Hand-over after the visit to a network operator's equipment group

They run modular gateways in branch offices. They need a services gateway routing engine module: a plug-in processor card that runs the routing and security software. One technician must be able to swap it from the front, by hand and without tools. Volume is 3,000 a year.

**Functions**
- Console and auxiliary ports (RJ45), two USB type A, and a CompactFlash card that can be changed from the front.
- DDR2 DIMM memory: 2 GB as delivered, 8 GB when filled.
- The slot gives 12 V and up to 110 W.

**The existing bay, which we can't change**
- It guides bare card edges 262 mm apart and 2.4 mm thick, and needs the outer 3 mm each side clear from 20 mm behind the panel. Below the edge's underside 6 mm is free. The roof is 34.2 to 34.8 mm above it, and the gap there must be closed electrically.
- The backplane has two 4 mm guide pins 170 mm apart, two signal headers (16 columns of 15) and two three-blade power connectors. Together they need up to 400 N to mate and 320 N to part, over the last 4 mm.
- At each side of the mouth is a steel ledge 4.9 mm thick, their edges 264 to 267 mm apart, and an M3 thread, 272 mm apart.
- Fans send 18 l/s from side to side, at up to 40 °C. It is dry.

**Targets**
- At most 60 N per hand, in and out. Any catch must let go below 30 N.
- The card's guides stand at least 2 mm ahead of its contacts.
- Installed, nothing except cables stands more than 20 mm in front of the panel, because of the rack door.
- 2 kg at most.
- Chip junctions below 100 °C.
- Mechanical parts at €80 a card, with €50,000 for all tooling.

We have our own sheet-metal, machining, welding and electronics assembly shops, and the usual outside suppliers for castings, mouldings, extrusions, springs, circuit boards, cables, painting and plating.

---

**What the bay and the hand demand**

1. *Force.* Mating takes 400 N, so 200 N a side. A plain handle would ask 200 N of each hand against the 60 N allowed. With friction, I need a mechanical advantage of about 4 or more.

2. *Power.* The processor takes 35 W, the packet chip 12 W, four memory modules 20 W and USB 5 W. Other logic and losses bring it to 92 W, or 92 / 12 = 7.7 A. A second 35 W processor would make 127 W and break the 110 W limit, so there is one.

3. *Air.* 87 W stay in the bay, and the air warms by 87 / (1.2 × 1005 × 0.018) = 4 K. Everything long must lie along the flow, from side to side.

**A tray, not a box**

4. *Layout.* A steel tray carries the board: floor, front wall, top flange and two ears in one piece. A closed box is the alternative. The floor alone weighs about 255 × 257.5 × 1.2 × 0.00785 = 620 g, and a lid like it would take the 1.6 kg card to about 2.2 kg. It would also hinder the air.

5. *Carrier.* It is DC01 sheet, 1.2 mm thick, punched, bent and zinc plated. A die casting or a progressive die of this size would eat most of the tooling money; turret punching needs almost none. Aluminium would save weight that the target doesn't ask for. One thickness and one inside radius of 1.2 mm suit the press brake, with reliefs at the bend ends.

6. *Edges.* The board's own edges run in the guides. Behind the lever lugs the floor is 255 mm wide, so it stays 3.5 mm inside each board edge.

7. *Height under the board.* Standoffs 4 mm high leave 2.8 mm above the floor, where the push pins' barbs need 2 mm. With clinched heads 0.2 mm proud, the floor takes 4.2 of the 6 mm.

8. *Memory.* An ordinary 30 mm module upright would reach 2.4 + 3 + 30 = 35.4 mm above the guided edge's underside and hit the roof. Very low profile modules of 18.3 mm reach 23.7 mm. Four sockets lie along the air, two on each side of the processor.

**Drawing the card home**

9. *Levers or screws.* Two jack screws could pull the card in, but 4 mm at 0.5 mm pitch is eight turns each, taken alternately to keep the card straight. Two levers do it in one movement. A claw hooks behind the ledge going in, and a heel pushes on its front coming out.

10. *Ratio.* Shut, the claw bears 8.4 mm from the pivot and the hand about 42 mm. Both push the card in, so the hand gives 200 × 8.4 / (42 + 8.4) = 33 N before friction and the claw 167 N.

11. *Blade.* The slot under the wall is 3.4 mm high. A nylon claw filling it would see 167 × 3.4 / 8 = 71 MPa, too much for damp nylon. The blade is therefore 1.5 mm C45 steel, stamped, hardened and plated. Where it narrows to 3 mm beside the hook, 50 N gives 50 × 21.4 / 2.25 = 475 MPa without help from the grip. Mild steel would bend there.

12. *Grip.* PA6 V0 is moulded over the blade. The left lever is the right one turned over, so one stamping tool and one mould serve both. The grips fold flat along the front, where straight levers would meet the rack door. Their tops lie at 5.2 mm, below a USB plug's 8 mm handle, which reaches down to 6.5 mm.

13. *Latch.* A 1.2 mm arm on each grip snaps behind a window edge in the wall, bending 0.85 mm to pass. With a rigid root the strain is 1.5 × 1.2 × 0.85 / 7.2² = 3%.

14. *Pivot.* A turned stainless shoulder rivet has a 6 mm journal in a 6.15 mm hole. Its 3.2 mm spigot carries 200 N at 200 / 8 = 25 MPa in shear. The blade pushes 1.25 mm above the floor, so bending governs: 200 × 1.25 / 3.2 = 78 MPa, where 304 yields near 200. The shoulder sets the play, and a wave washer holds the lever where it is left.

15. *Holding.* Two captive M3 thumbscrews clamp the ears. They engage 3.5 mm and float 0.3 mm each way to find the threads.

**Meeting the backplane in the right order**

16. *Guides.* Two die-cast zinc sockets have drilled 4.3 mm bores for the 4 mm pins. Funnels of 6.2 mm catch a pin 1.1 mm off centre. Two pegs locate each socket, so its screw only holds it down.

17. *Power.* The outer blades are earth and stand 2 mm ahead of the live one.

**Closing the front electrically**

18. *Roof.* The flange leaves 1.7 to 2.3 mm below the roof. Two lengths of 0.05 mm stainless spring strip, 82 fingers in all, stand 3.2 mm high when free and are squeezed by 28 to 47%.

19. *Ports.* Openings are 0.5 mm larger all round than the jack and USB shells, and spring tabs on the shells bridge the gap. A steel shroud behind the wall forms a hood over the card slot.

**Three ways to press a heat sink**

20. *Processor.* An extruded 6063 sink, 80 × 83 × 23.5 mm, has 17 fins along the air and cross-cuts. Its pad drops 35 × 0.0005 / (3 × 0.033²) = 5.4 K. Four springs, each about 19 N at 7.2 mm compression, press it at 76 / 1089 = 0.07 MPa. Their shoulder screws go through the board into the carrier, so the steel holds the heaviest sink.

21. *Packet chip.* A 1.6 mm wire clip under two soldered anchors needs no screws beside the chip. Its pad is adhesive on both faces, which keeps the sink from sliding.

22. *Converters.* Three small sinks take two sprung push pins each.

**Making it at 3,000 a year**

- Punched and bent: carrier, shroud. Holes stay clear of bends, except the latch windows, which cut through one.
- Stamped: blade, finger strip.
- Moulded: grip (1.5° draft, parted at mid-height).
- Cast, then drilled and tapped: guide socket.
- Extruded, sawn, then cross-cut, milled and anodised where needed: sinks.
- Cut from sheet: overlay, thermal pads.
- Turned: pivot post.
- Bent or wound from spring wire: sink clip, springs.
- Laminated, drilled and plated: board.
- Bought: ports, sockets, backplane connectors, chips, thumbscrews, standoffs, screws and push pins.

**Getting the board under the flange**

1. Clinch 14 standoffs into the plated carrier. Add overlay, thumbscrews and shroud.
2. Fit washers and levers, and rivet the posts.
3. Complete the board with its connectors, guide sockets, small sinks and packet sink.
4. Lower the board behind the flange, slide it forward so that the ports enter the wall, and fit ten screws.
5. Fit the processor's pad, sink, springs and screws.
6. Add memory and flash card, then the finger strips.

**Check against the brief**

- Ports, front flash card: met by place and size, with two RJ45, two USB type A and the card slot in the front wall. Their data lines are to be tested.
- Memory for 8 GB: four sockets are there; to be tested once their bus is routed.
- Swap by hand without tools: no tool is needed for two thumbscrews, seven turns each, and two levers. The hand force is still open, below.
- Power: met, 92 W budgeted of 110 W.
- Fit in the bay: met by size, with a board of 262 × 2.4 mm, guide sockets 170 mm apart and thumbscrews 272 mm apart.
- Clear edges: met, 3.5 mm for the 3 mm needed. Room below: met, 4.3 of 6 mm at the grips.
- Roof gap: met by size, 28 to 47% squeeze. Finger life is to be tested.
- Drawn in over the last 4 mm: estimated at 4.3 mm or more, to be tested.
- 60 N per hand: estimated at 41 to 50 N in and 38 to 43 N out with friction, to be tested.
- Latch below 30 N: estimated at 6 to 14 N, to be tested.
- Guides ahead of contacts: met, 2.5 mm (at least 2 mm).
- In front of the panel: met, 15.8 of 20 mm at the grips.
- Mass: met, 1.6 of 2 kg.
- Junctions: to be tested. I estimate the processor's lid below 80 °C.
- Cost: not costed. Parts and tooling must be priced against €80 a card and €50,000 before release. Punching, one lever for both sides and extruded sinks serve it.

Weak spots: the power shrouds' rims stand 0.5 mm ahead of the guide mouths, so a badly skewed card could touch them first. The guides' noses must grow by more than that, once the room at the backplane is known. The latch arm's 3% strain is high for frequent use. It must be thinned, to 0.8 mm for 2%, and its catch force worked out again. The memory and backplane buses are still to be routed on the board.

design.py (build123d, millimetres) builds the pieces and their assembly, and ends with product, the parts list, where each made piece names the folder of its shop programs. Its other words: bodies: what moves as one, the first standing still; joins: how the copies of a body hold; joints: a tree, each at 0 in the pose drawn; holds_by: the pair that keeps a setting, or hand, or load; stops: copies that meet at the end of a range; followers: pushed along until they touch; order: each copy with the way it comes from, and how far; show: about six seconds of the product at work; stands: false if it is held, hung or bolted down; mounted: what a wall, door or bench holds; hosted: borne by the machine named in part_of; part_of: the larger machine; limbs: a latch, tab or flap that bends as part of its piece; yearly: how many are made in a year; spec: the ratings, loads, sizes and flows of such a product; aside: pushed off its place meanwhile; tools: tool points with their payload. Part 1 of 2:

FILE: design.py
"""Services and routing engine: a plug-in processor card on a steel carrier, with two ejector levers."""
from math import cos, radians, sin, tan

from build123d import *


# Carrier. x = 0 is its middle, y = 0 the front of its wall, z = 0 its underside. Outlines are (u, v, corner radius).
SHEET, BEND_R = 1.2, 1.2
BEND = SHEET + BEND_R
HEIGHT, FLANGE_X, FLANGE_Y = 36.5, 130, 15.5
FACE_TOP = HEIGHT - BEND  # the wall is flat from BEND to here
FLOOR_X, FLOOR_Y, LUG_X, LUG_Y = 127.5, 257.5, 131.5, 16.5
WALL_X, EAR_X, EAR_Z, SLOT_X, SLOT_Z = 134, 140.5, 24.5, 117, 4.6
RELIEF, RELIEF_DEPTH = 1.5, 1
FLOOR_END = [(SLOT_X, BEND + RELIEF_DEPTH, 0.6), (SLOT_X + RELIEF, BEND + RELIEF_DEPTH, 0.6), (SLOT_X + RELIEF, 0, 0.6),
             (LUG_X, 0, 1.5), (LUG_X, LUG_Y, 1.5), (FLOOR_X, LUG_Y, 1)]
FLOOR_CORNER = (FLOOR_X, FLOOR_Y, 2.5)
WALL_END = [(SLOT_X, SLOT_Z, 0.6), (EAR_X, SLOT_Z, 1), (EAR_X, EAR_Z, 1), (WALL_X, EAR_Z, 1.5), (WALL_X, FACE_TOP, 1.2)]
TOP_RELIEF = [(FLANGE_X + RELIEF, FACE_TOP, 0.6), (FLANGE_X + RELIEF, FACE_TOP - RELIEF, 0.6), (FLANGE_X, FACE_TOP - RELIEF, 0.6)]
WINDOWS, WINDOW = [(17, 101.5), (21.5, 125.5), (12, 142)], (7.5, 21.5)  # below the capacitors under the board
NOTCHES = [(-124, 210.5), (-127, 210.5), (-110, 262.5)]
ACCESS_D, CLINCH_D, CLINCH_HEX, CLINCH_HEAD, CLINCH_BITE = 7.5, 4.2, 4.8, 0.2, 0.08
PEG_D, PEG_H, PEG_AT = 3, 0.3, (125.5, 13)
FLAT_HOLE, FLAT_HEAD = 2.8, 4.5  # countersunk M2.5
FILM = 0.25  # overlay

# Front
RJ_X, RJ_W, RJ_H, RJ_DEPTH, RJ_PITCH = -33.5, 31.2, 13.4, 24, 14
USB_XS, USB_Z, USB_W, USB_H, USB_DEPTH = (89, 105.5), 10.5, 13.1, 5.7, 14
CF_X, CF_W, CF_Z, CF_H, EJECT_X = 52.75, 50.5, 11.5, 10, 30.3  # the slot takes card and eject button
LAMP_XS, LAMP_Z, LAMP_D, LAMP_HOLE = (-86.5, -76.5, -66.5, -56.5, 16.5), 11.5, 3, 4
OFFLINE_X, RESET_X, BUTTON_Z, OFFLINE_D, OFFLINE_SINK, PINHOLE_D = -110.5, -97, 10.2, 5.2, 6.6, 1.5
SHROUD_SCREWS = [(22.5, 9.5), (82.5, 20)]
THUMB_X, THUMB_Z, THUMB_TRAVEL, THUMB_THREAD, FERRULE_H = 136, 18, 3.5, 4, 1.2
THUMB_HOLE, THUMB_NECK, THUMB_SLEEVE, THUMB_FLOAT = 4.8, 2.1, 4.4, 0.3  # the screw floats to find the chassis's thread
CATCH_X, CATCH_W, CATCH_Z = 101.2, 7.2, 4.3
PORT_PLAY = 1  # the shells' earthing tabs span this gap
PORTS = [(RJ_X, 13.1, RJ_W + PORT_PLAY, RJ_H + PORT_PLAY), (CF_X, CF_Z, CF_W, CF_H),
         *[(x, USB_Z, USB_W + PORT_PLAY, USB_H + PORT_PLAY) for x in USB_XS]]  # x, z, width, height

# Finger gasket: its band is taped under the flange, and the fingers wrap the rear edge, arch forward and press on it with their tips
STRIP, FINGERS, FINGER_PITCH, FINGER_SLOT = 0.05, 41, 3.17, 0.4
# From the band to the fingertips: a straight, then a bend's angle and inside radius
GASKET_RUN = [(4, 180, SHEET / 2), (0.3, -55, 0.4), (1.8, 87, 3.5), (5.1, -32, 1), (0.6, 0, 0)]

# Board, and what stands on it
BOARD_W, BOARD_Y0, BOARD_Y1, BOARD_T, TONGUE_X, SHOULDER_Y = 262, 3, 259, 2.4, 116, 13.5
STANDOFF_H = 4
TOP = STANDOFF_H + BOARD_T
BOARD_HALF = [(TONGUE_X, BOARD_Y0, 1), (TONGUE_X, SHOULDER_Y, 1), (BOARD_W / 2, SHOULDER_Y, 1), (BOARD_W / 2, BOARD_Y1, 2)]
BOARD_SCREWS = [(-120, 19.5), (23, 19.5), (120, 19.5), (9.5, 120.5), (120, 120.5), (-120, 185), (-120, 252), (-62.5, 252), (37, 252), (120, 252)]
SCREW_HOLE, PIN_HOLE, PEG_HOLE, LUG_HOLE, LOCK_HOLE = 3.4, 3.2, 2.05, 2.3, 2.45
USB_LUGS, RJ_LUGS, CF_LUGS = [(-6.57, 10.3), (6.57, 10.3)], [(-15.5, 12), (15.5, 12)], [(x, y) for x in (-20.3, 20.3) for y in (6, -28)]
SIGNAL_XS, COLUMNS, ROWS, COLUMN_PITCH, ROW_PITCH = (-28.3, 2.2), 16, 15, 1.9, 1.35
POWER_XS, BLADE_PITCH = (-50.3, 24.2), 3
DIMM_X, DIMM_YS, DIMM_L, DIMM_H, DIMM_T, DIMM_SEAT = -52, (48, 35.5, 160, 175), 133.35, 18.3, 1.27, 3  # DDR2, very low profile
DIMM_KEY, DIMM_PINS = 4, [i - 61.5 + 4 * (i > 63) for i in range(120)]  # 64 contacts before the key and 56 behind it, at a pitch of 1
DIMM_LOCKS = (-66.5, DIMM_KEY, 66.5)  # the socket's board locks
LATCH_X, LATCH_Z, LATCH_OPEN = 1.95, 6, 30  # a latch's pivot, from the module's end and the board, and its swing
CARD_W, CARD_L, CARD_T, CARD_SEAT = 42.8, 36.4, 3.3, 1.5  # CompactFlash type I
INNER_CF, OUTER_CF = (89.5, 80), (55.6, 35.5)  # the card's leading edge
CF_DEPTH = 32.5  # from there to the socket's mouth
BRIDGE_AT, BRIDGE_W, BRIDGE_H, SPREADER_D = (-66.5, 228), 21, 1.8, 15
GUIDES = [(-85, 238.5), (85, 238.5)]
GUIDE_W, GUIDE_H, GUIDE_BACK, GUIDE_BODY, GUIDE_NOSE, NOSE_H = 7.4, 9.4, 3.7, 22, 33.5, 7.6
GUIDE_BORE, BORE_DEPTH, FUNNEL_D = 4.3, 21, 6.2  # for a pin of 4
GUIDE_HOLE_Y, GUIDE_HOLE_D, GUIDE_FLOOR = 7.3, 3, 2  # the hole's floor
GUIDE_PEG_YS, GUIDE_PEG_D, GUIDE_PEG_L = (5.5, 18), 2, 1.8  # the pegs locate the socket and the screw only holds it down
DRAFT, DRILL_POINT = 1.5, 1.25

# Shroud behind the card slot: a plate on two screws, with a hood bent back over the socket
SHROUD_T, HOOD_BEND, HOOD_W = 1.5, 3, 49  # sheet, the bend's outside radius, width
HOOD_X, HOOD_Z, HOOD_Y = (CF_X - HOOD_W / 2, CF_X + HOOD_W / 2), CF_Z + CF_H / 2, 12
SHROUD_TOP, SHROUD_FOOT, SHROUD_LEG, SHROUD_RELIEF, COLLAR_H = 24.5, 5.2, 6.6, HOOD_Z + HOOD_BEND + 0.8, 1.1
SHROUD_X = (SHROUD_SCREWS[0][0] - SHROUD_LEG / 2, SHROUD_SCREWS[1][0] + SHROUD_LEG / 2)
SHROUD = [(HOOD_X[1], HOOD_Z + HOOD_BEND, 0), (HOOD_X[1], SHROUD_RELIEF, 0), (HOOD_X[1] + SHROUD_T, SHROUD_RELIEF, 0), (HOOD_X[1] + SHROUD_T, HOOD_Z, 0.6),
          (SHROUD_X[1], HOOD_Z, 1), (SHROUD_X[1], SHROUD_TOP, 1), (SHROUD_X[0], SHROUD_TOP, 1), (SHROUD_X[0], SHROUD_FOOT, 1), (HOOD_X[0] - SHROUD_T, SHROUD_FOOT, 1),
          (HOOD_X[0] - SHROUD_T, SHROUD_RELIEF, 0), (HOOD_X[0], SHROUD_RELIEF, 0), (HOOD_X[0], HOOD_Z + HOOD_BEND, 0)]

# Heat sinks: extruded along x. chip: side and height of the package under it
PAD = 0.5
CPU = dict(at=(-53.5, 104), length=80, fins=17, pitch=5.1, tip=1.1, root=1.5, base=3.5, height=23.5, cuts=7, cut_pitch=10, cut=2, chip=(37.5, 3.2), pad=33)
SWITCH = dict(at=(69, 143.5), length=57.5, fins=14, pitch=4.5, tip=1, root=1.8, base=3.5, height=23, cuts=5, cut_pitch=9.8, cut=1.5, chip=(35, 2.4), pad=24)
SMALL = dict(length=25.4, fins=9, pitch=3.05, tip=0.9, root=1.1, base=2.5, height=13.8, cuts=0, chip=(15, 2.8), pad=14)
SMALL_AT = [(-112.5, 82), (-112.5, 133), (110.5, 204.5)]
CPU_HOLES, CPU_HOLE_D, CPU_POCKET = [(x, y) for x in (-31, 31) for y in (-33, 33)], 4.8, 15
SMALL_HOLES, SMALL_POCKET = [(9.7, -9.7), (-9.7, 9.7)], 6.5
SHOULDER_D, SHOULDER_L, PIN_L = 4.5, 22, 12.5  # lengths above the board
SINK_SPRING = dict(wire=0.8, outer=6.6, active_coils=7, free_length=22)
PIN_SPRING = dict(wire=0.5, outer=4.6, active_coils=4, free_length=10)
WIRE, WIRE_R, CLIP_X, ANCHOR_Y, CLIP_DROP = 1.6, 3, 38, 24, 1.5
CLIP_HALF = [(CLIP_X, 0, 0), (CLIP_X, -8, -CLIP_DROP), (CLIP_X, -ANCHOR_Y - 3, -CLIP_DROP), (CLIP_X, -ANCHOR_Y - 7, 1)]

# Right lever, shut, about its pivot: x outward, y to the rear. The left one is the same, turned over.
PIVOT_X, PIVOT_Y, PIVOT_HOLE, THRUST, BLADE_T, GRIP_T = 126.5, 5.5, 6.15, 0.5, 1.5, 5.5
WASHER_BORE, WASHER_D, WAVE_T, WAVE_GAP = 6.2, 9, 0.15, 0.35  # the wave washer is 0.8 high when free
POST_D, POST_L, POST_HEAD_D, POST_HEAD_H, POST_CHAMFER = 6, THRUST + BLADE_T + WAVE_GAP, 8, 1.3, 0.5
SPIGOT_D, SPIGOT_SINK = 3.2, 4.6  # the post's end is riveted flush into a countersink under the floor
LEVER_Z = SHEET + THRUST + BLADE_T / 2
LEFT_OPEN, RIGHT_OPEN, FULL_OPEN = 110, 90, 110
STOP_OPEN = [(-4, -4.05, 0.8), (-11.2, -4.05, 0.8), (-11.4, -0.5, 1.5)]  # the lug that meets the back of the wall, as it lies when open
STOP_LUG = [(*tuple(Vector(u, v).rotate(Axis.Z, -FULL_OPEN))[:2], r) for u, v, r in STOP_OPEN]
# Claw and heel take the bay's ledge between them: 4.9 thick behind the ears, with its edge 132 to 133.5 from the middle
CLAW = [(4.6, 5, 1), (9.2, 5, 2), (9.2, 0.4, 0.8), (5, 1.25, 0.8)]
HEEL = [(5, -1, 4), (2.6, -6, 1), (8, -6, 1.2), (9.5, -12.8, 2)]
# The tang's tip comes through the grip's end, where the mould holds it
TANG = [(-9, -14.6, 3), (-35.5, -14.6, 2), (-39.3, -12.3, 0.8), (-38.3, -10.6, 0.8), (-35.5, -10.6, 2), (-34, -9, 2), (-28, -9, 0.8), (-26.5, -11.6, 2), (-19.5, -11.6, 2), (-18, -9, 0.8)]
BLADE = [*STOP_LUG, *CLAW, *HEEL, *TANG, (-5, -9, 3), (-5, 1.6, 0.8), (-8.3, 4.5, 0.8), (-6.9, 6.3, 0.8)]
GRIP_ROOT, GRIP_IN, GRIP_OUT = -11, -7.5, -15.5
GRIP = [(GRIP_ROOT, GRIP_IN, 0.8), (GRIP_ROOT, GRIP_OUT, 0.8), (-34.5, GRIP_OUT, 2), (-39, -18.5, 4), (-41, -22, 1.9), (-45, -19.8, 1.9), (-42.5, -16, 5),
        (-39.8, -13.8, 5), (-36, GRIP_IN, 4)]
STOP_PAD = [(-29.5, GRIP_IN - 1, 0), (-30.5, -PIVOT_Y - FILM, 0.5), (-32.5, -PIVOT_Y - FILM, 0.5), (-33.5, GRIP_IN - 1, 0)]
HOOK_X, HOOK_T, HOOK_H, HOOK_ROOT, SLIT, GROOVE_END = -22.1, 1.2, 2.2, -10.8, 1.25, -13
BARB, NECK_Y, HOOK_TIP = 0.95, -4.4, 0.8  # the barb bends 0.85 aside to pass the wall, and stands 0.5 behind the window's edge
HOOK = [(HOOK_X, GRIP_IN - 1, 0), (HOOK_X, NECK_Y, 0.3), (HOOK_X + BARB, NECK_Y + 0.8, 0.3), (HOOK_X - 0.8, HOOK_TIP, 0.25), (HOOK_X - 1.5, HOOK_TIP - 0.2, 0.25),
        (HOOK_X - HOOK_T, NECK_Y, 10), (HOOK_X - HOOK_T, GRIP_IN - 1, 0)]
# (v, z): the arm is as high as the grip, and its head thins toward the tip to slip in between floor and board
HOOK_SIDE = [(GRIP_IN - 1, 0, 0), (HOOK_TIP, 0, 0), (HOOK_TIP, 0.4, 0), (-5.9, HOOK_H / 2, 1), (GRIP_IN - 1, GRIP_T / 2, 0)]

UP = (Align.CENTER, Align.CENTER, Align.MIN)
SIDES = (-1, 1)


def outline(points):
    """A face through (u, v, corner radius) points."""
    area = sum(a[0] * b[1] - a[1] * b[0] for a, b in zip(points, points[1:] + points[:1]))
    face = Face(Wire.make_polygon([p[:2] for p in (points if area > 0 else points[::-1])]))
    for u, v, r in points:
        if r:
            face = face.fillet_2d(r, [face.vertices().sort_by_distance((u, v, 0))[0]])
    return face


def both_sides(half):
    return half + [(-u, v, r) for u, v, r in reversed(half)]


def block(xs, ys, zs, mode=Mode.ADD):
    """A box between two values on each axis; one number is a size about 0."""
    spans = [sorted(s) if isinstance(s, tuple) else (-s / 2, s / 2) for s in (xs, ys, zs)]
    with Locations(tuple(low for low, _ in spans)):
        Box(*[high - low for low, high in spans], align=Align.MIN, mode=mode)


def rod(d, ys, x=0, z=0, mode=Mode.ADD):
    """A cylinder along y."""
    with Locations((x, sum(ys) / 2, z)):
        Cylinder(d / 2, abs(ys[1] - ys[0]), rotation=(90, 0, 0), mode=mode)


def sink_z(sink):
    return TOP + sink["chip"][1] + PAD


def sink_width(sink):
    return (sink["fins"] - 1) * sink["pitch"] + sink["root"]


def fin_section(sink):
    """The extruded section, as (y, z) corners."""
    points = [(sink_width(sink) / 2, 0), (-sink_width(sink) / 2, 0)]
    for i in range(sink["fins"]):
        y, root, tip = (i - (sink["fins"] - 1) / 2) * sink["pitch"], sink["root"] / 2, sink["tip"] / 2
        points += [(y - root, sink["base"]), (y - tip, sink["height"]), (y + tip, sink["height"]), (y + root, sink["base"])]
    return points


CPU_SCREWS = [(CPU["at"][0] + x, CPU["at"][1] + y) for x, y in CPU_HOLES]
PUSH_PINS = [(u + x, v + y) for u, v in SMALL_AT for x, y in SMALL_HOLES]
ANCHORS = [(SWITCH["at"][0] + s * CLIP_X, SWITCH["at"][1] - s * ANCHOR_Y) for s in SIDES]
PIVOTS = [(s * PIVOT_X, PIVOT_Y) for s in SIDES]
STANDOFFS = BOARD_SCREWS + CPU_SCREWS
BOARD_HOLES = {SCREW_HOLE: BOARD_SCREWS + CPU_SCREWS + GUIDES, PIN_HOLE: PUSH_PINS, PEG_HOLE: [(x, y + v) for x, y in GUIDES for v in GUIDE_PEG_YS]}
LOCKS = [(DIMM_X + x, y) for x in DIMM_LOCKS for y in DIMM_YS]
LUGS = [*[(u + x, y) for u in USB_XS for x, y in USB_LUGS], *[(RJ_X + x, y) for x, y in RJ_LUGS],
        *[(OUTER_CF[0] + x, OUTER_CF[1] + y) for x, y in CF_LUGS], *[(INNER_CF[0] - y, INNER_CF[1] + x) for x, y in CF_LUGS]]
SINK_SPRING["fitted_length"] = round(TOP + SHOULDER_L - sink_z(CPU) - CPU["base"], 2)
PIN_SPRING["fitted_length"] = round(TOP + PIN_L - sink_z(SMALL) - SMALL["base"], 2)
LEVER_PLACES = [Pos(*PIVOTS[0], LEVER_Z) * Rot(0, 0, -LEFT_OPEN) * Rot(0, 180, 0), Pos(*PIVOTS[1], LEVER_Z) * Rot(0, 0, RIGHT_OPEN)]
CLIP_Z = sink_z(SWITCH) + SWITCH["base"] + WIRE / 2
CLIP_PATH = [(-x, -y, z) for x, y, z in reversed(CLIP_HALF)] + CLIP_HALF


def make_carrier():
    with BuildPart() as carrier:
        with BuildSketch():
            add(outline(both_sides([(SLOT_X, BEND, 0), *FLOOR_END, FLOOR_CORNER])))
            with Locations(*WINDOWS, *NOTCHES):
                RectangleRounded(*WINDOW, 1, mode=Mode.SUBTRACT)
            with Locations(*STANDOFFS):
                Circle(CLINCH_D / 2, mode=Mode.SUBTRACT)
            with Locations(*GUIDES):
                Circle(ACCESS_D / 2, mode=Mode.SUBTRACT)
        extrude(amount=SHEET)
        with BuildSketch(Plane.XZ):
            add(outline(both_sides([(SLOT_X, BEND, 0), *WALL_END, *TOP_RELIEF, (FLANGE_X, FACE_TOP, 0)])))
            for x, z, w, h in PORTS:
                with Locations((x, z)):
                    Rectangle(w, h, mode=Mode.SUBTRACT)
            for d, places in ((LAMP_HOLE, [(x, LAMP_Z) for x in LAMP_XS]), (PINHOLE_D, [(RESET_X, BUTTON_Z)]), (THUMB_HOLE, [(s * THUMB_X, THUMB_Z) for s in SIDES])):
                with Locations(*places):
                    Circle(d / 2, mode=Mode.SUBTRACT)
        extrude(amount=-SHEET)
        for z, up, half in ((BEND, Align.MAX, SLOT_X), (FACE_TOP, Align.MIN, FLANGE_X)):
            with BuildSketch(Plane.YZ):
                with Locations((BEND, z)):
                    Circle(BEND)
                    Circle(BEND_R, mode=Mode.SUBTRACT)
                    Rectangle(BEND, BEND, align=(Align.MAX, up), mode=Mode.INTERSECT)
            extrude(amount=half, both=True)
        block(2 * FLANGE_X, (BEND, FLANGE_Y), (HEIGHT - SHEET, HEIGHT))
        with Locations(*[(s * CATCH_X, 0) for s in SIDES]):
            block(CATCH_W, (0, BEND + RELIEF_DEPTH), (0, CATCH_Z), Mode.SUBTRACT)
        with Locations(Plane.XZ):
            with Locations((OFFLINE_X, BUTTON_Z)):
                CounterSinkHole(OFFLINE_D / 2, OFFLINE_SINK / 2, SHEET, 90)
            with Locations(*SHROUD_SCREWS):
                CounterSinkHole(FLAT_HOLE / 2, FLAT_HEAD / 2, SHEET, 90)
        with Locations(*[Pos(x, y) * Rot(180, 0, 0) for x, y in PIVOTS]):
            CounterSinkHole(SPIGOT_D / 2, SPIGOT_SINK / 2, SHEET, 90)
        with Locations(*[(s * PEG_AT[0], PEG_AT[1]) for s in SIDES]):  # half-sheared pegs: the blades pass over them
            Cylinder(PEG_D / 2, SHEET + PEG_H, align=UP)
            Cylinder(PEG_D / 2 - 0.05, PEG_H, align=UP, mode=Mode.SUBTRACT)
    return carrier.part


def make_overlay():
    """Lies flat: its y is the card's z."""
    with BuildPart() as overlay:
        with BuildSketch():
            add(outline(both_sides([(SLOT_X, BEND, 0.6), *WALL_END])))
            for x, z, w, h in [*PORTS, *[(s * CATCH_X, 0, CATCH_W + 2, 2 * CATCH_Z + 1.6) for s in SIDES]]:
                with Locations((x, z)):
                    RectangleRounded(w + 0.4, h + 0.4, 0.4, mode=Mode.SUBTRACT)
            for d, places in ((LAMP_HOLE, [(x, LAMP_Z) for x in LAMP_XS]), (PINHOLE_D, [(RESET_X, BUTTON_Z)]),
                              (OFFLINE_SINK + 0.4, [(OFFLINE_X, BUTTON_Z)]), (FLAT_HEAD + 0.7, SHROUD_SCREWS)):
                with Locations(*places):
                    Circle(d / 2, mode=Mode.SUBTRACT)
            with Locations(*[(s * EAR_X, THUMB_Z) for s in SIDES]):
                SlotCenterToCenter(2 * (EAR_X - THUMB_X), 7.4, mode=Mode.SUBTRACT)
        extrude(amount=FILM)
    return overlay.part


def make_gasket():
    """One of two equal lengths, simplified. Origin: the flange's top rear edge."""
    with BuildPart() as gasket:
        with BuildSketch(Plane.YZ):
            with BuildLine():
                at, way = Vector(-GASKET_RUN[0][0], -SHEET - STRIP / 2), Vector(1, 0)
                for straight, angle, radius in GASKET_RUN:
                    at = Line(at, at + way * straight) @ 1
                    if angle:
                        arc = JernArc(at, way, radius + STRIP / 2, angle)
                        at, way = arc @ 1, arc % 1
            trace(line_width=STRIP)
        extrude(amount=FINGERS * FINGER_PITCH / 2 - FINGER_SLOT / 2, both=True)
        with GridLocations(FINGER_PITCH, 1, FINGERS - 1, 1):
            block(FINGER_SLOT, (-FLANGE_Y, 0), (-0.3, 5), Mode.SUBTRACT)
    return gasket.part


def make_shroud():
    """The hood over the card slot, on a plate that lies behind the wall (y = 0)."""
    with BuildPart() as shroud:
        with BuildSketch(Plane.XZ):
            add(outline(SHROUD))
        extrude(amount=-SHROUD_T)
        for x, z in SHROUD_SCREWS:  # drawn collars, tapped M2.5
            rod(2.5 + SHROUD_T, (0, SHROUD_T + COLLAR_H), x, z)
            rod(2.5, (0, SHROUD_T + COLLAR_H), x, z, Mode.SUBTRACT)
        with BuildSketch(Plane.YZ.offset(HOOD_X[0])):
            with Locations((HOOD_BEND, HOOD_Z + HOOD_BEND)):
                Circle(HOOD_BEND)
                Circle(HOOD_BEND - SHROUD_T, mode=Mode.SUBTRACT)
                Rectangle(HOOD_BEND, HOOD_BEND, align=Align.MAX, mode=Mode.INTERSECT)
        extrude(amount=HOOD_W)
        block(HOOD_X, (HOOD_BEND, HOOD_Y), (HOOD_Z, HOOD_Z + SHROUD_T))
    return shroud.part

def make_blade():
    with BuildPart() as blade:
        with BuildSketch():
            add(outline(BLADE))
            Circle(PIVOT_HOLE / 2, mode=Mode.SUBTRACT)
        extrude(amount=BLADE_T / 2, both=True)
    return blade.part


def hook_head():
    """The upper half of the hook, where it stands out of the grip."""
    with BuildPart() as head:
        extrude(outline(HOOK), amount=GRIP_T / 2, taper=DRAFT)
        with BuildSketch(Plane.YZ):
            add(outline(HOOK_SIDE))
        extrude(amount=2 * HOOK_X, mode=Mode.INTERSECT)
    return head.part


def make_grip():
    """Moulded over the blade, parted at z = 0. The hook's arm is freed by two slits."""
    slits = (HOOK_X + SLIT / 2, HOOK_X - HOOK_T - SLIT / 2)
    with BuildPart() as grip:
        extrude(outline(GRIP), amount=GRIP_T / 2)
        draft(grip.faces().sort_by(Axis.Z)[1:-1], Plane.XY, DRAFT)
        fillet(grip.edges().group_by(Axis.Z)[-1], 0.6)
        extrude(outline(STOP_PAD), amount=HOOK_H / 2, taper=DRAFT)
        with BuildSketch():
            with Locations(*[(x, HOOK_ROOT) for x in slits]):
                RectangleRounded(SLIT, 5, 0.5, align=(Align.CENTER, Align.MIN))
        extrude(amount=GRIP_T / 2, taper=-DRAFT, mode=Mode.SUBTRACT)
        with BuildSketch(Plane.XY.offset(GRIP_T / 2 - 0.7)):  # the slits run on as grooves over the blade
            with Locations(*[(x, GROOVE_END) for x in slits]):
                Rectangle(SLIT, 3, align=(Align.CENTER, Align.MIN))
        extrude(amount=0.7, mode=Mode.SUBTRACT)
        add(hook_head())
        mirror(about=Plane.XY)
        add(make_blade(), mode=Mode.SUBTRACT)
    return grip.part


def post_body():
    """Journal and head; z = 0 is the seat on the floor."""
    with BuildPart() as body:
        Cylinder(POST_D / 2, POST_L, align=UP)
        with Locations((0, 0, POST_L)):
            Cylinder(POST_HEAD_D / 2, POST_HEAD_H, align=UP)
        chamfer(body.edges().sort_by(Axis.Z)[-1], POST_CHAMFER)
    return body.part


def make_post():
    """The lever's pivot, a shoulder rivet, as set."""
    with BuildPart() as post:
        add(post_body())
        with Locations((0, 0, -SHEET)):
            Cylinder(SPIGOT_D / 2, SHEET, align=UP)
            Cone(SPIGOT_SINK / 2, SPIGOT_D / 2, (SPIGOT_SINK - SPIGOT_D) / 2, align=UP)
    return post.part


def make_board():
    with BuildPart() as board:
        with BuildSketch():
            add(outline(both_sides(BOARD_HALF)))
            for d, places in [*BOARD_HOLES.items(), (LUG_HOLE, LUGS), (LOCK_HOLE, LOCKS)]:
                with Locations(*places):
                    Circle(d / 2, mode=Mode.SUBTRACT)
        extrude(amount=BOARD_T)
    return board.part


def finned(sink):
    """A sawn length of the section, cut across its fins."""
    with BuildPart() as body:
        with BuildSketch(Plane.YZ):
            add(outline([(y, z, 0) for y, z in fin_section(sink)]))
        extrude(amount=sink["length"] / 2, both=True)
        if sink["cuts"]:
            with GridLocations(sink["cut_pitch"], 1, sink["cuts"], 1):
                block(sink["cut"], sink_width(sink), (sink["base"] + 0.3, sink["height"]), Mode.SUBTRACT)
    return body.part


def make_processor_sink():
    with BuildPart() as sink:
        add(finned(CPU))
        with Locations(*[(x / abs(x) * CPU["length"] / 2, y) for x, y in CPU_HOLES]):
            block(2 * CPU_POCKET, 2 * CPU["pitch"], (CPU["base"], CPU["height"]), Mode.SUBTRACT)
        with Locations(*CPU_HOLES):
            Cylinder(CPU_HOLE_D / 2, CPU["base"], align=UP, mode=Mode.SUBTRACT)
    return sink.part


def make_switch_sink():
    return finned(SWITCH)


def make_converter_sink():
    with BuildPart() as sink:
        add(finned(SMALL))
        with Locations(*[(s * SMALL["length"] / 2, -s * sink_width(SMALL) / 2) for s in SIDES]):
            block(2 * SMALL_POCKET, 4 * SMALL["pitch"], (SMALL["base"], SMALL["height"]), Mode.SUBTRACT)
        with Locations(*SMALL_HOLES):
            Cylinder(PIN_HOLE / 2, SMALL["base"], align=UP, mode=Mode.SUBTRACT)
    return sink.part


def make_pad(sink):
    with BuildPart() as pad:
        with BuildSketch():
            RectangleRounded(sink["pad"], sink["pad"], 1)
        extrude(amount=PAD)
    return pad.part


def make_spring(spring):
    with BuildPart() as coil:
        Cylinder(spring["outer"] / 2, spring["fitted_length"], align=UP)
        Cylinder(spring["outer"] / 2 - spring["wire"], spring["fitted_length"], align=UP, mode=Mode.SUBTRACT)
    return coil.part


def make_clip():
    with BuildPart() as clip:
        with BuildLine() as path:
            FilletPolyline(*CLIP_PATH, radius=WIRE_R)
        with BuildSketch(Plane(CLIP_PATH[0], z_dir=Vector(CLIP_PATH[1]) - Vector(CLIP_PATH[0]))):
            Circle(WIRE / 2)
        sweep(path=path.wire())
    return clip.part


def guide_blank():
    """The guide socket without its bore and thread, parted at the bore's axis. Origin: under its screw hole."""
    with BuildPart() as blank:
        for end, rises in ((GUIDE_NOSE, (-NOSE_H / 2, NOSE_H / 2)), (GUIDE_BODY, (GUIDE_H - NOSE_H / 2,))):
            for rise in rises:
                with BuildSketch(Plane.XY.offset(NOSE_H / 2)):
                    with Locations((0, -GUIDE_BACK)):
                        RectangleRounded(GUIDE_W, end + GUIDE_BACK, 0.5, align=(Align.CENTER, Align.MIN))
                extrude(amount=rise, taper=DRAFT)
        with BuildSketch():  # the front peg is narrow along the socket, so that the two don't fight
            with Locations((0, GUIDE_PEG_YS[0])):
                Ellipse(GUIDE_PEG_D / 2, GUIDE_PEG_D / 2 - 0.25)
            with Locations((0, GUIDE_PEG_YS[1])):
                Circle(GUIDE_PEG_D / 2)
        extrude(amount=-GUIDE_PEG_L)
        chamfer(blank.edges().group_by(Axis.Z)[0], 0.3)
        with Locations((0, GUIDE_HOLE_Y, GUIDE_FLOOR)):
            depth = GUIDE_H - GUIDE_FLOOR
            Cone(GUIDE_HOLE_D / 2 - depth * tan(radians(DRAFT)), GUIDE_HOLE_D / 2, depth, align=UP, mode=Mode.SUBTRACT)
    return blank.part


def make_guide():
    with BuildPart() as guide:
        add(guide_blank())
        with Locations(Plane((0, GUIDE_NOSE, NOSE_H / 2), z_dir=(0, 1, 0))):
            CounterSinkHole(GUIDE_BORE / 2, FUNNEL_D / 2, BORE_DEPTH, 90)
            with Locations((0, 0, -BORE_DEPTH)):
                Cone(0, GUIDE_BORE / 2, DRILL_POINT, align=(Align.CENTER, Align.CENTER, Align.MAX), mode=Mode.SUBTRACT)
        Cylinder(3 / 2, GUIDE_H, align=UP, mode=Mode.SUBTRACT)  # M3
    return guide.part


# Bought parts. Those on the board stand on z = 0; those at the front have y = 0 at the wall's face.
def make_chip(sink):
    side, height = sink["chip"]
    with BuildPart() as chip:
        block(side, side, (0, height - 1))
        block(sink["pad"], sink["pad"], (0, height))
    return chip.part


def make_bridge():
    with BuildPart() as bridge:
        block(BRIDGE_W - 1.5, BRIDGE_W - 1.5, (0, BRIDGE_H))
        chamfer(bridge.edges().filter_by(Axis.Z), 1.5)
        block(BRIDGE_W, BRIDGE_W, (0, BRIDGE_H - 1))
    return bridge.part


def earth_tab(face, width):
    """A spring tab on a port's shell, rising from its face at y. It is drawn as it bears on the wall's opening, and stands 0.5 higher when free."""
    slope, end = PORT_PLAY / 2 / (SHEET - face), SHEET + 1.5
    with BuildPart() as tab:
        with BuildSketch(Plane.YZ):
            add(outline([(y, slope * (y - face) - down, 0) for y, down in ((face, 0), (end, 0), (end, 0.2), (face, 0.2))]))
        extrude(amount=width / 2, both=True)
    return tab.part


def shell_sides(width, z):
    return [Pos(s * width / 2, 0, z) * Rot(0, 90 * s, 0) for s in SIDES]


def make_rj45():
    """Two RJ45 jacks, 11.9 x 6.8 with latch slots of 6.3 and 4.06, latch down; the catch ends 2.4 behind the face."""
    with BuildPart() as jack:
        block(RJ_W, (-0.6, RJ_DEPTH), (0, RJ_H))
        with GridLocations(RJ_PITCH, 1, 2, 1):
            block(11.9, (-0.6, 8.2), (3.5, 10.3), Mode.SUBTRACT)
            block(6.3, (-0.6, 11), (2, 10.3), Mode.SUBTRACT)
            block(4.06, (-0.6, 1.8), (0.4, 2), Mode.SUBTRACT)
            block(6.3, (1.8, 11), (0.4, 2), Mode.SUBTRACT)
            with GridLocations(4.5, 1, 2, 1):
                block(2.5, (6, 13), (RJ_H - 0.3, RJ_H), Mode.SUBTRACT)
                with GridLocations(3, 1, 2, 1):
                    block(0.5, (-0.6, 0.4), (RJ_H - 0.3, RJ_H), Mode.SUBTRACT)
                with Locations((0, 0, RJ_H)):
                    add(earth_tab(-0.6, 2.5))
        with Locations(*shell_sides(RJ_W, RJ_H / 3), *shell_sides(RJ_W, 2 * RJ_H / 3)):
            add(earth_tab(-0.6, 2.5))
    return jack.part


def make_usb():
    """USB type A, for a plug of 12 x 4.5."""
    z = USB_Z - TOP
    with BuildPart() as usb:
        block(USB_W, (0, USB_DEPTH), (z - USB_H / 2, z + USB_H / 2))
        block(USB_W, (3, USB_DEPTH), (0, z))
        block(12.5, (0, 9), (z - 2.56, z + 2.56), Mode.SUBTRACT)
        block(11.1, (0.5, 9), (z + 0.1, z + 1.94))
        with Locations(*[(s * USB_W / 4, 0, z + USB_H / 2) for s in SIDES], *shell_sides(USB_W, z)):
            add(earth_tab(0, 2.5))
    return usb.part


def make_card_socket(covered):
    """CompactFlash socket: the card's leading edge at y = 0, its mouth toward -y."""
    side, top = CARD_W / 2 + 1.4, CARD_SEAT + CARD_T + (3 if covered else 0.8)
    with BuildPart() as socket:
        block(2 * side, (-CF_DEPTH, 4), (0, top))
        block(CARD_W + (0.3 if covered else -0.04), (-CF_DEPTH, 0), (CARD_SEAT, top - 0.8), Mode.SUBTRACT)
        with GridLocations(2 * side - 5, 1, 2, 1):
            block(5, (4, 8), (0, top))
        with GridLocations(1.27, 1, 25, 1):
            block(0.6, (4, 7), (0, 1.2))
        if covered:
            with Locations((EJECT_X - OUTER_CF[0], 0)):
                block(5.4, (-26, 4), (0, top))
                block(3.2, (-26, -14), (3.4, 6.6), Mode.SUBTRACT)
        else:
            block(CARD_W - 2, (-CF_DEPTH, -10), (0, top), Mode.SUBTRACT)
            block((-side - 4, -side), (-CF_DEPTH, -21), (0, top))
    return socket.part


def make_eject_button():
    with BuildPart() as button:
        block(4.6, (-4.5, 5), (1.2, 8.8))
        block(3, (5, 17), (3.5, 6.5))
    return button.part


def make_card():
    with BuildPart() as card:
        block(CARD_W, (-CARD_L, 0), (CARD_SEAT, CARD_SEAT + CARD_T))
        fillet(card.edges().filter_by(Axis.Z).group_by(Axis.Y)[0], 1)
    return card.part


def make_dimm_socket():
    """240-pin DDR2 socket with a tower at each end."""
    with BuildPart() as socket:
        block(141, 6.4, (0, 7))
        with GridLocations(134, 1, 2, 1):
            block(7, 6.4, (0, 16))
        block(DIMM_L + 0.3, DIMM_T + 0.2, (7, 16), Mode.SUBTRACT)
        block(DIMM_L + 0.3, DIMM_T - 0.04, (DIMM_SEAT, 7), Mode.SUBTRACT)  # the contacts' grip
        with Locations(*[(x, 0) for x in DIMM_PINS]):  # a pocket for each pair of contacts
            block(0.5, 3.6, (6, 7), Mode.SUBTRACT)
        with GridLocations(141, 1, 2, 1):
            block(141 - DIMM_L - 0.3, 3.2, (4, 16), Mode.SUBTRACT)
        block((DIMM_KEY - 0.7, DIMM_KEY + 0.7), 3, (0, 6.5))
    return socket.part


def make_dimm_latch():
    """The socket's +x latch; x = 0 is the module's end."""
    with BuildPart() as latch:
        with BuildSketch(Plane.XZ):
            add(outline([(x, z, 0) for x, z in ((0.3, 13.1), (0.3, 15), (-0.6, 13.8), (-0.6, 13.1))]))
        extrude(amount=0.7, both=True)
        block((0.3, 3.6), 3, (LATCH_Z, 16.5))
        rod(3.3, (-1.5, 1.5), LATCH_X, LATCH_Z)
        with BuildSketch(Plane.XZ):
            add(outline([(-2, 16.3, 0), (3.6, 16.3, 0), (6, 19, 0.5), (6, 21.5, 0.5), (3.8, 21.5, 0.5), (2.5, 20.3, 0.5), (-3, 20.3, 0.5)]))
        extrude(amount=3.2, both=True)
        block((-3, 0.3), DIMM_T + 0.3, (16, 22), Mode.SUBTRACT)
    return latch.part


def make_dimm():
    with BuildPart() as dimm:
        block(DIMM_L, DIMM_T, (0, DIMM_H))
        block((DIMM_KEY - 0.8, DIMM_KEY + 0.8), DIMM_T, (0, 3.8), Mode.SUBTRACT)
        with GridLocations(DIMM_L, 1, 2, 1):
            block(4, DIMM_T, (10, 13), Mode.SUBTRACT)
    return dimm.part


def make_dram():
    """Nine chips on one face of the module."""
    with BuildPart() as chips:
        with GridLocations(13.5, 1, 9, 1):
            block(10.5, (DIMM_T / 2, DIMM_T / 2 + 1.1), (5.5, 17))
    return chips.part


def make_signal_connector():
    """Right-angle wafer connector; y = 0 is the board's rear edge."""
    width = COLUMNS * COLUMN_PITCH
    with BuildPart() as connector:
        block(width, (-22, 0), (0, 18.8))
        with GridLocations(COLUMN_PITCH, 1, COLUMNS - 1, 1):
            block(0.4, (-22, -4), (18.4, 18.8), Mode.SUBTRACT)
            block(0.4, (-22, -21.6), (0, 18.8), Mode.SUBTRACT)
        block(width, (0.1, 10.5), (-2.6, 18))
        block(width, (-1, 4), (0, 18.8))
        block(2, (1, 10.5), (-3.4, 18.8))  # keys
        with BuildSketch(Plane.XZ.offset(-10.5)):
            with Locations((0, 7.7)), GridLocations(COLUMN_PITCH, ROW_PITCH, COLUMNS, ROWS):
                Rectangle(0.8, 0.8)
        extrude(amount=1, mode=Mode.SUBTRACT)
    return connector.part


def make_power_connector():
    """Three blades in a shroud; the outer two are earth and make first."""
    with BuildPart() as connector:
        block(11.8, (0.1, 13.5), (-2.6, 9.6))
        chamfer(connector.edges().filter_by(Axis.Y), 1.2)
        block(11.4, (-9, 1), (0, 9.6))
        block(9.8, (3, 13.5), (-1.2, 8.2), Mode.SUBTRACT)
        for x, tip in ((-BLADE_PITCH, 10.5), (0, 8.5), (BLADE_PITCH, 10.5)):
            block((x - 0.25, x + 0.25), (3, tip), (1.5, 5.5))
        with GridLocations(3.8, 1, 2, 1):
            block(0.5, (-9, 13.5), (9.1, 9.6), Mode.SUBTRACT)
            block(0.5, (-9, -8.5), (0, 9.6), Mode.SUBTRACT)
        with GridLocations(3.8, 1, 3, 1):
            block(1.6, (-9, -8.2), (4.5, 6), Mode.SUBTRACT)
    return connector.part


def make_lamp_holder():
    with BuildPart() as holder:
        block(4.6, (3, 9.5), (0, 7.6))
        rod(LAMP_D - 0.02, (3, 6), z=LAMP_Z - TOP, mode=Mode.SUBTRACT)
    return holder.part


def make_lamp():
    with BuildPart() as lamp:
        rod(LAMP_D, (-0.5, 6), z=LAMP_Z - TOP)
        fillet(lamp.edges().sort_by(Axis.Y)[0], 0.6)
    return lamp.part


def make_switch():
    with BuildPart() as switch:
        block(7.2, (4, 9), (0, 7.4))
        rod(3.6, (4, 6), z=BUTTON_Z - TOP, mode=Mode.SUBTRACT)
    return switch.part


def make_plunger(d, face):
    with BuildPart() as plunger:
        rod(d, (face, 3.4), z=BUTTON_Z - TOP)
        rod(3.5, (3.4, 5.7), z=BUTTON_Z - TOP)
    return plunger.part


def make_anchor():
    """A soldered hook, open toward +x: one leg of the clip is pressed down and swung in under its lip."""
    bar = CLIP_Z - CLIP_DROP + WIRE / 2 - TOP
    with BuildPart() as anchor:
        block(7.6, 2.5, (0, 2.5))
        block(WIRE + 2.2, 1, (0, bar + 1))
        block(WIRE + 0.2, 1, (2.5, bar), Mode.SUBTRACT)
        block((0, WIRE + 1), 1, (2.5, bar - 0.8), Mode.SUBTRACT)
    return anchor.part


def make_ferrule():
    with BuildPart() as ferrule:
        rod(6, (-FERRULE_H, 0))
        rod(THUMB_HOLE + CLINCH_BITE, (0, SHEET))
        rod(THUMB_SLEEVE, (SHEET - THUMB_THREAD - 0.6, 0))
        rod(3 + 2 * THUMB_FLOAT, (SHEET - THUMB_THREAD, SHEET), mode=Mode.SUBTRACT)
        rod(THUMB_NECK + 2 * THUMB_FLOAT, (-THUMB_THREAD, SHEET), mode=Mode.SUBTRACT)
    return ferrule.part


def make_thumbscrew():
    """Captive M3 screw, loosened: its tip is drawn back flush with the ear."""
    knob = -FERRULE_H - THUMB_TRAVEL
    with BuildPart() as screw:
        rod(5.5, (knob - 6.5, knob))
        for i in range(4):
            rod(6, (knob - 1.5 * i - 1, knob - 1.5 * i))
        rod(6.4, (knob - 8, knob - 6))
        fillet(screw.edges().sort_by(Axis.Y)[0], 0.6)
        for w, h in ((3.6, 0.8), (0.8, 3.6)):
            block(w, (knob - 8, knob - 6.5), h, Mode.SUBTRACT)
        rod(THUMB_SLEEVE + 2 * THUMB_FLOAT, (knob - 2.4, knob), mode=Mode.SUBTRACT)
        rod(THUMB_NECK, (knob - 2.4, SHEET))
        rod(3, (SHEET - THUMB_THREAD, SHEET))
    return screw.part


def make_screw(d, length, head_d, head_h, shoulder=0):
    """Cross-recessed screw; z = 0 is the face that bears."""
    with BuildPart() as screw:
        with Locations((0, 0, shoulder)):
            Cylinder(head_d / 2, head_h, align=UP)
        fillet(screw.edges().sort_by(Axis.Z)[-1], head_h / 2)
        with Locations((0, 0, -length)):
            Cylinder(d / 2, length, align=UP)
        if shoulder:
            Cylinder(SHOULDER_D / 2, shoulder, align=UP)
        for w, h in ((d, 0.7), (0.7, d)):
            block(w, h, (shoulder + head_h - 1.4, shoulder + head_h), Mode.SUBTRACT)
    return screw.part


def make_flat_screw():
    """M2.5 x 4 with a countersunk head; z = 0 is the head's top."""
    with BuildPart() as screw:
        with BuildSketch(Plane.XZ):
            add(outline([(x, z, 0) for x, z in ((0, 0), (FLAT_HEAD / 2, 0), (1.25, 1.25 - FLAT_HEAD / 2), (1.25, -4), (0, -4))]))
        revolve()
        for w, h in ((2.6, 0.6), (0.6, 2.6)):
            block(w, h, (-0.9, 0), Mode.SUBTRACT)
    return screw.part


def make_push_pin():
    """z = 0 is the board's top; the barb lies under the board."""
    with BuildPart() as pin:
        with BuildSketch(Plane.XZ):
            add(outline([(0, PIN_L + 0.8, 0), (2.5, PIN_L + 0.8, 0.4), (2.5, PIN_L, 0), (1.5, PIN_L, 0), (1.5, -BOARD_T, 0), (1.9, -BOARD_T, 0),
                         (1.3, -BOARD_T - 2, 0), (0.9, -BOARD_T - 2, 0), (0.9, PIN_L, 0), (0, PIN_L, 0)]))
        revolve()
        block(1.3, 5, (-BOARD_T - 2, PIN_L - 3), Mode.SUBTRACT)
        with GridLocations(1, 4.2, 1, 2):  # flats on the barb, so that it passes the hole when pinched
            block(5, 2, (-BOARD_T - 2, -BOARD_T), Mode.SUBTRACT)
    return pin.part


def make_ring(bore, outside, height):
    with BuildPart() as ring:
        Cylinder(outside / 2, height, align=UP)
        Cylinder(bore / 2, height, align=UP, mode=Mode.SUBTRACT)
    return ring.part


def make_wave_washer():
    """Three waves, at its working height."""
    rise = (WAVE_GAP - WAVE_T) / 2
    turns = [radians(a) for a in range(0, 360, 10)]
    rims = [Edge.make_spline([(d / 2 * cos(a), d / 2 * sin(a), rise + rise * cos(3 * a)) for a in turns], periodic=True) for d in (WASHER_BORE, WASHER_D)]
    with BuildPart() as washer:
        extrude(Face.make_surface_from_curves(*rims), amount=WAVE_T, dir=(0, 0, 1))
    return washer.part

def make_standoff():
    """Self-clinching. Of its hexagon head only the part that stays proud of the floor is drawn."""
    with BuildPart() as standoff:
        with BuildSketch():
            RegularPolygon(CLINCH_HEX / 2, 6, major_radius=False)
        extrude(amount=-CLINCH_HEAD)
        Cylinder((CLINCH_D + CLINCH_BITE) / 2, SHEET, align=UP)
        Cylinder((CLINCH_D - 0.05) / 2, STANDOFF_H, align=UP)
        Cylinder(3 / 2, 2 * STANDOFF_H, mode=Mode.SUBTRACT)
    return standoff.part


def on(places, z, part):
    return [Pos(x, y, z) * part for x, y in places]


if __name__ == "__main__":
    ears = [Pos(s * THUMB_X, 0, THUMB_Z) for s in SIDES]
    dimm_slots = [Pos(DIMM_X, y, TOP) for y in DIMM_YS]
    inner_slot = Pos(*INNER_CF, TOP) * Rot(0, 0, 90)
    blade, grip, gasket, latch, dram = make_blade(), make_grip(), make_gasket(), make_dimm_latch(), make_dram()
    dimm_socket, flat_screw, ferrule, thumbscrew = make_dimm_socket(), make_flat_screw(), make_ferrule(), make_thumbscrew()
    assembly = Compound(children=[
        Pos() * make_carrier(),  # Carrier-1
        Rot(90, 0, 0) * make_overlay(),  # Overlay-1
        *[Pos(s * FINGERS * FINGER_PITCH / 2, FLANGE_Y, HEIGHT) * gasket for s in SIDES],  # Finger gasket
        *on(STANDOFFS, 0, make_standoff()),  # Standoff
        Pos(0, SHEET, 0) * make_shroud(),  # Card shroud-1
        *[Pos(x, 0, z) * Rot(90, 0, 0) * flat_screw for x, z in SHROUD_SCREWS],  # Shroud screw
        *[place * ferrule for place in ears],  # Ferrule
        *[place * thumbscrew for place in ears],  # Thumbscrew
        *on(PIVOTS, SHEET, make_ring(WASHER_BORE, WASHER_D, THRUST)),  # Thrust washer
        *[place * blade for place in LEVER_PLACES],  # Lever blade
        *[place * grip for place in LEVER_PLACES],  # Lever grip
        *on(PIVOTS, LEVER_Z + BLADE_T / 2, make_wave_washer()),  # Wave washer
        *on(PIVOTS, SHEET, make_post()),  # Pivot post
        Pos(0, 0, STANDOFF_H) * make_board(),  # Main board-1
        *on(BOARD_SCREWS, TOP, make_ring(3.2, 7, 0.5)),  # Board washer
        *on(BOARD_SCREWS, TOP + 0.5, make_screw(3, 6, 5.6, 2.4)),  # Board screw
        Pos(RJ_X, 0, TOP) * make_rj45(),  # Console jack-1
        *on([(x, 0) for x in USB_XS], TOP, make_usb()),  # USB socket
        *on([(x, 0) for x in LAMP_XS], TOP, make_lamp_holder()),  # Indicator holder
        *on([(x, 0) for x in LAMP_XS], TOP, make_lamp()),  # LED
        Pos(OFFLINE_X, 0, TOP) * make_switch(),  # Offline switch-1
        Pos(OFFLINE_X, 0, TOP) * make_plunger(OFFLINE_D - PORT_PLAY, 0),  # Offline button-1
        Pos(RESET_X, 0, TOP) * make_switch(),  # Reset switch-1
        Pos(RESET_X, 0, TOP) * make_plunger(3.5, 1.8),  # Reset plunger-1
        Pos(*OUTER_CF, TOP) * make_card_socket(True),  # Front card socket-1
        Pos(EJECT_X, 0, TOP) * make_eject_button(),  # Eject button-1
        inner_slot * make_card_socket(False),  # Inner card socket-1
        inner_slot * make_card(),  # Flash card-1
        *[place * dimm_socket for place in dimm_slots],  # Memory socket
        *[place * Rot(0, 0, a) * Pos(DIMM_L / 2, 0) * latch for place in dimm_slots for a in (180, 0)],  # Memory latch
        dimm_slots[0] * Pos(0, 0, DIMM_SEAT) * make_dimm(),  # Memory module-1
        *[dimm_slots[0] * Pos(0, 0, DIMM_SEAT) * Rot(0, 0, a) * dram for a in (180, 0)],  # Memory chips
        *on([(x, BOARD_Y1) for x in SIGNAL_XS], TOP, make_signal_connector()),  # Signal connector
        *on([(x, BOARD_Y1) for x in POWER_XS], TOP, make_power_connector()),  # Power connector
        *on(GUIDES, TOP, make_guide()),  # Guide socket
        *[Pos(x, y, STANDOFF_H) * Rot(180, 0, 0) * make_screw(3, 10, 5.6, 2.4) for x, y in GUIDES],  # Guide screw
        Pos(*BRIDGE_AT, TOP) * make_bridge(),  # Bus bridge-1
        Pos(*BRIDGE_AT, TOP + BRIDGE_H) * Cylinder(SPREADER_D / 2, 0.2, align=UP),  # Heat spreader-1
        Pos(*CPU["at"], TOP) * make_chip(CPU),  # Processor-1
        Pos(*CPU["at"], sink_z(CPU) - PAD) * make_pad(CPU),  # Large thermal pad-1
        Pos(*CPU["at"], sink_z(CPU)) * make_processor_sink(),  # Processor heat sink-1
        *on(CPU_SCREWS, sink_z(CPU) + CPU["base"], make_spring(SINK_SPRING)),  # Sink spring
        *on(CPU_SCREWS, TOP, make_screw(3, 5.5, 7, 2.2, SHOULDER_L)),  # Sink screw
        Pos(*SWITCH["at"], TOP) * make_chip(SWITCH),  # Packet chip-1
        Pos(*SWITCH["at"], sink_z(SWITCH) - PAD) * make_pad(SWITCH),  # Adhesive thermal pad-1
        Pos(*SWITCH["at"], sink_z(SWITCH)) * make_switch_sink(),  # Packet heat sink-1
        Pos(*SWITCH["at"], CLIP_Z) * make_clip(),  # Sink clip-1
        *[Pos(x, y, TOP) * Rot(0, 0, a) * make_anchor() for (x, y), a in zip(ANCHORS, (180, 0))],  # Clip anchor
        *on(SMALL_AT, TOP, make_chip(SMALL)),  # Converter
        *on(SMALL_AT, sink_z(SMALL) - PAD, make_pad(SMALL)),  # Small thermal pad
        *on(SMALL_AT, sink_z(SMALL), make_converter_sink()),  # Converter heat sink
        *on(PUSH_PINS, sink_z(SMALL) + SMALL["base"], make_spring(PIN_SPRING)),  # Pin spring
        *on(PUSH_PINS, TOP, make_push_pin()),  # Push pin
    ])


def made(folder, material, finish, **more):
    return {"folder": folder, "material": material, "finish": finish, **more}


def bought(name, finish, grams, material="PBT-GF30 V0", **more):
    return {"bought": name, "finish": finish, "material": material, "grams": grams, **more}


def thread(male, d, pitch, z0, z1):
    return [{"male": male, "d": d, "pitch": pitch, "from": [0, 0, z0], "to": [0, 0, z1]}]


def copies(name, count, first=1):
    return [f"{name}-{i}" for i in range(first, first + count)]


def put(names, way=(0, 0, 1), travel=45):
    return {"put": names, "from": way, "travel": travel}


def under_flange(names, lift, back):
    """Comes in from behind, under the top flange, and is set down."""
    return {"put": names, "path": [[0, 0, lift], [0, back, 0], [0, 0, 45]]}


FRONT, REAR, BELOW = (0, -1, 0), (0, 1, 0), (0, 0, -1)
LEVERS = (("left", 1, LEFT_OPEN, -1), ("right", 2, RIGHT_OPEN, 1))
LATCHES = [(2 * k + i, y, s) for k, y in enumerate(DIMM_YS) for i, s in enumerate(SIDES, 1)]
SOLDERED = ["Processor-1", "Packet chip-1", "Bus bridge-1", *copies("Converter", 3), "Console jack-1", *copies("USB socket", 2), *copies("Indicator holder", 5), "Offline switch-1",
            "Reset switch-1", "Front card socket-1", "Inner card socket-1", *copies("Memory socket", 4), *copies("Clip anchor", 2)]
CAPTIVE, LAMP, MEMORY = "miniature captive panel screw M3, floating, self-clinching in a 4.8 hole", "LED indicator 3 mm, right-angle holder, 2 V 5 mA", "memory module DDR2-800 2 GB, very low profile, 1.8 V 5 W"
DIMM_SOCKET, CF_SOCKET = "DIMM socket 240-pin DDR2, upright, surface-mount with three board locks, with latches", "CompactFlash socket 50-pin, covered, with ejector"
BRIDGE = "bus bridge, BGA 21 x 21 with heat spreader, 2 W"
OFFLINE, RESET = "tactile switch, right-angle, with cap, 2.5 N", "tactile switch, right-angle, short plunger, 2.5 N"

product = {
    "name": "Services and routing engine card",
    "yearly": 3000,
    "part_of": "rack-mounted services gateway", "stands": False, "mounted": ["Carrier-1"],  # by its ears; the bay's guides also carry the board's edges
    "pieces": {
        "Carrier": made("carrier", "steel DC01", "zinc steel"),
        "Overlay": made("overlay", "PC V0", "#38383a plastic", flexible=True),
        "Finger gasket": made("gasket", "stainless spring steel 301", "stainless steel", flexible=True),
        "Card shroud": made("shroud", "steel DC01", "zinc steel", threads=[{"male": False, "d": 2.5, "pitch": 0.45, "from": [x, 0, z], "to": [x, SHROUD_T + COLLAR_H, z]} for x, z in SHROUD_SCREWS]),
        "Lever blade": made("blade", "steel C45", "zinc steel"),
        "Lever grip": made("grip", "PA6 V0", "black plastic"),
        "Pivot post": made("post", "stainless steel 304", "stainless steel", set=True),
        "Main board": made("board", "FR4", "green"),
        "Guide socket": made("guide", "zinc", "zinc", threads=thread(False, 3, 0.5, 0, GUIDE_H)),
        "Processor heat sink": made("processor_sink", "aluminium 6063-T6", "#8c7c55 aluminium"),
        "Packet heat sink": made("packet_sink", "aluminium 6063-T6", "aluminium"),
        "Converter heat sink": made("converter_sink", "aluminium 6063-T6", "#8c7c55 aluminium"),
        "Large thermal pad": made("large_pad", "silicone", "grey rubber"),  # the pads are ceramic-filled, 3 W/m K
        "Adhesive thermal pad": made("adhesive_pad", "silicone", "grey rubber"),  # adhesive on both faces: it keeps the clipped sink from sliding
        "Small thermal pad": made("small_pad", "silicone", "grey rubber"),
        "Sink spring": made("sink_spring", "stainless spring steel 301", "stainless steel"),
        "Pin spring": made("pin_spring", "stainless spring steel 301", "stainless steel"),
        "Sink clip": made("clip", "stainless spring steel 301", "stainless steel", flexible=True),
        "Standoff": bought("self-clinching standoff M3 x 4, through thread, steel", "zinc steel", 0.3, "zinc steel", threads=thread(False, 3, 0.5, STANDOFF_H, 0)),
        "Shroud screw": bought("undercut flat head screw M2.5 x 4 for thin sheet, class 8.8, nylon thread lock", "zinc steel", 0.2, "zinc steel", threads=thread(True, 2.5, 0.45, -1, -4)),
        "Sink screw": bought("heat sink shoulder screw M3, shoulder 4.5 x 22", "nickel", 3.6, "zinc steel", threads=thread(True, 3, 0.5, 0, -5.5)),
        "Ferrule": bought(CAPTIVE, "stainless steel", 0.3, "stainless steel 303"),
        "Thumbscrew": bought(CAPTIVE, "stainless steel", 2, "stainless steel 303", hosted=True,
                             threads=[{"male": True, "d": 3, "pitch": 0.5, "from": [0, SHEET - THUMB_THREAD, 0], "to": [0, SHEET, 0]}]),
        "Thrust washer": bought("nylon washer 6.2 x 9 x 0.5", "white plastic", 0.02, "PA6"),
        "Wave washer": bought("wave spring washer 6.2 x 9 x 0.15, for 6 mm shaft, 20 N", "bright steel", 0.04, "spring steel", flexible=True),
        "Board washer": {"bought": "ISO7089 M3"},
        "Board screw": {"bought": "ISO7045 M3x6"}, "Guide screw": {"bought": "ISO7045 M3x10"},
        "Push pin": bought("heat sink push pin 3 x 14.9, brass", "brass", 0.6, "brass C260", flexible=True),  # only its split barb gives
        "Clip anchor": bought("solder anchor for heat sink clips", "black plastic", 0.3, "brass C260"),
        "Processor": bought("network processor, lidded BGA 37.5 x 37.5, 35 W", "nickel", 18, "copper"),
        "Packet chip": bought("packet processor, lidded BGA 35 x 35, 12 W", "nickel", 10, "copper"),
        "Bus bridge": bought(BRIDGE, "#404044 plastic", 1.3), "Heat spreader": bought(BRIDGE, "nickel", 0.3, "copper"),
        "Converter": bought("step-down converter module with current sharing, LGA 15 x 15, 12 V in, 2.2 W", "black plastic", 2),
        "Console jack": bought("RJ45 jack 1 x 2, shielded, with panel earthing tabs, right-angle", "nickel", 9, inside="black plastic"),
        "USB socket": bought("USB type A socket with panel earthing tabs, right-angle, 5 V 0.5 A", "nickel", 2, inside="black plastic"),
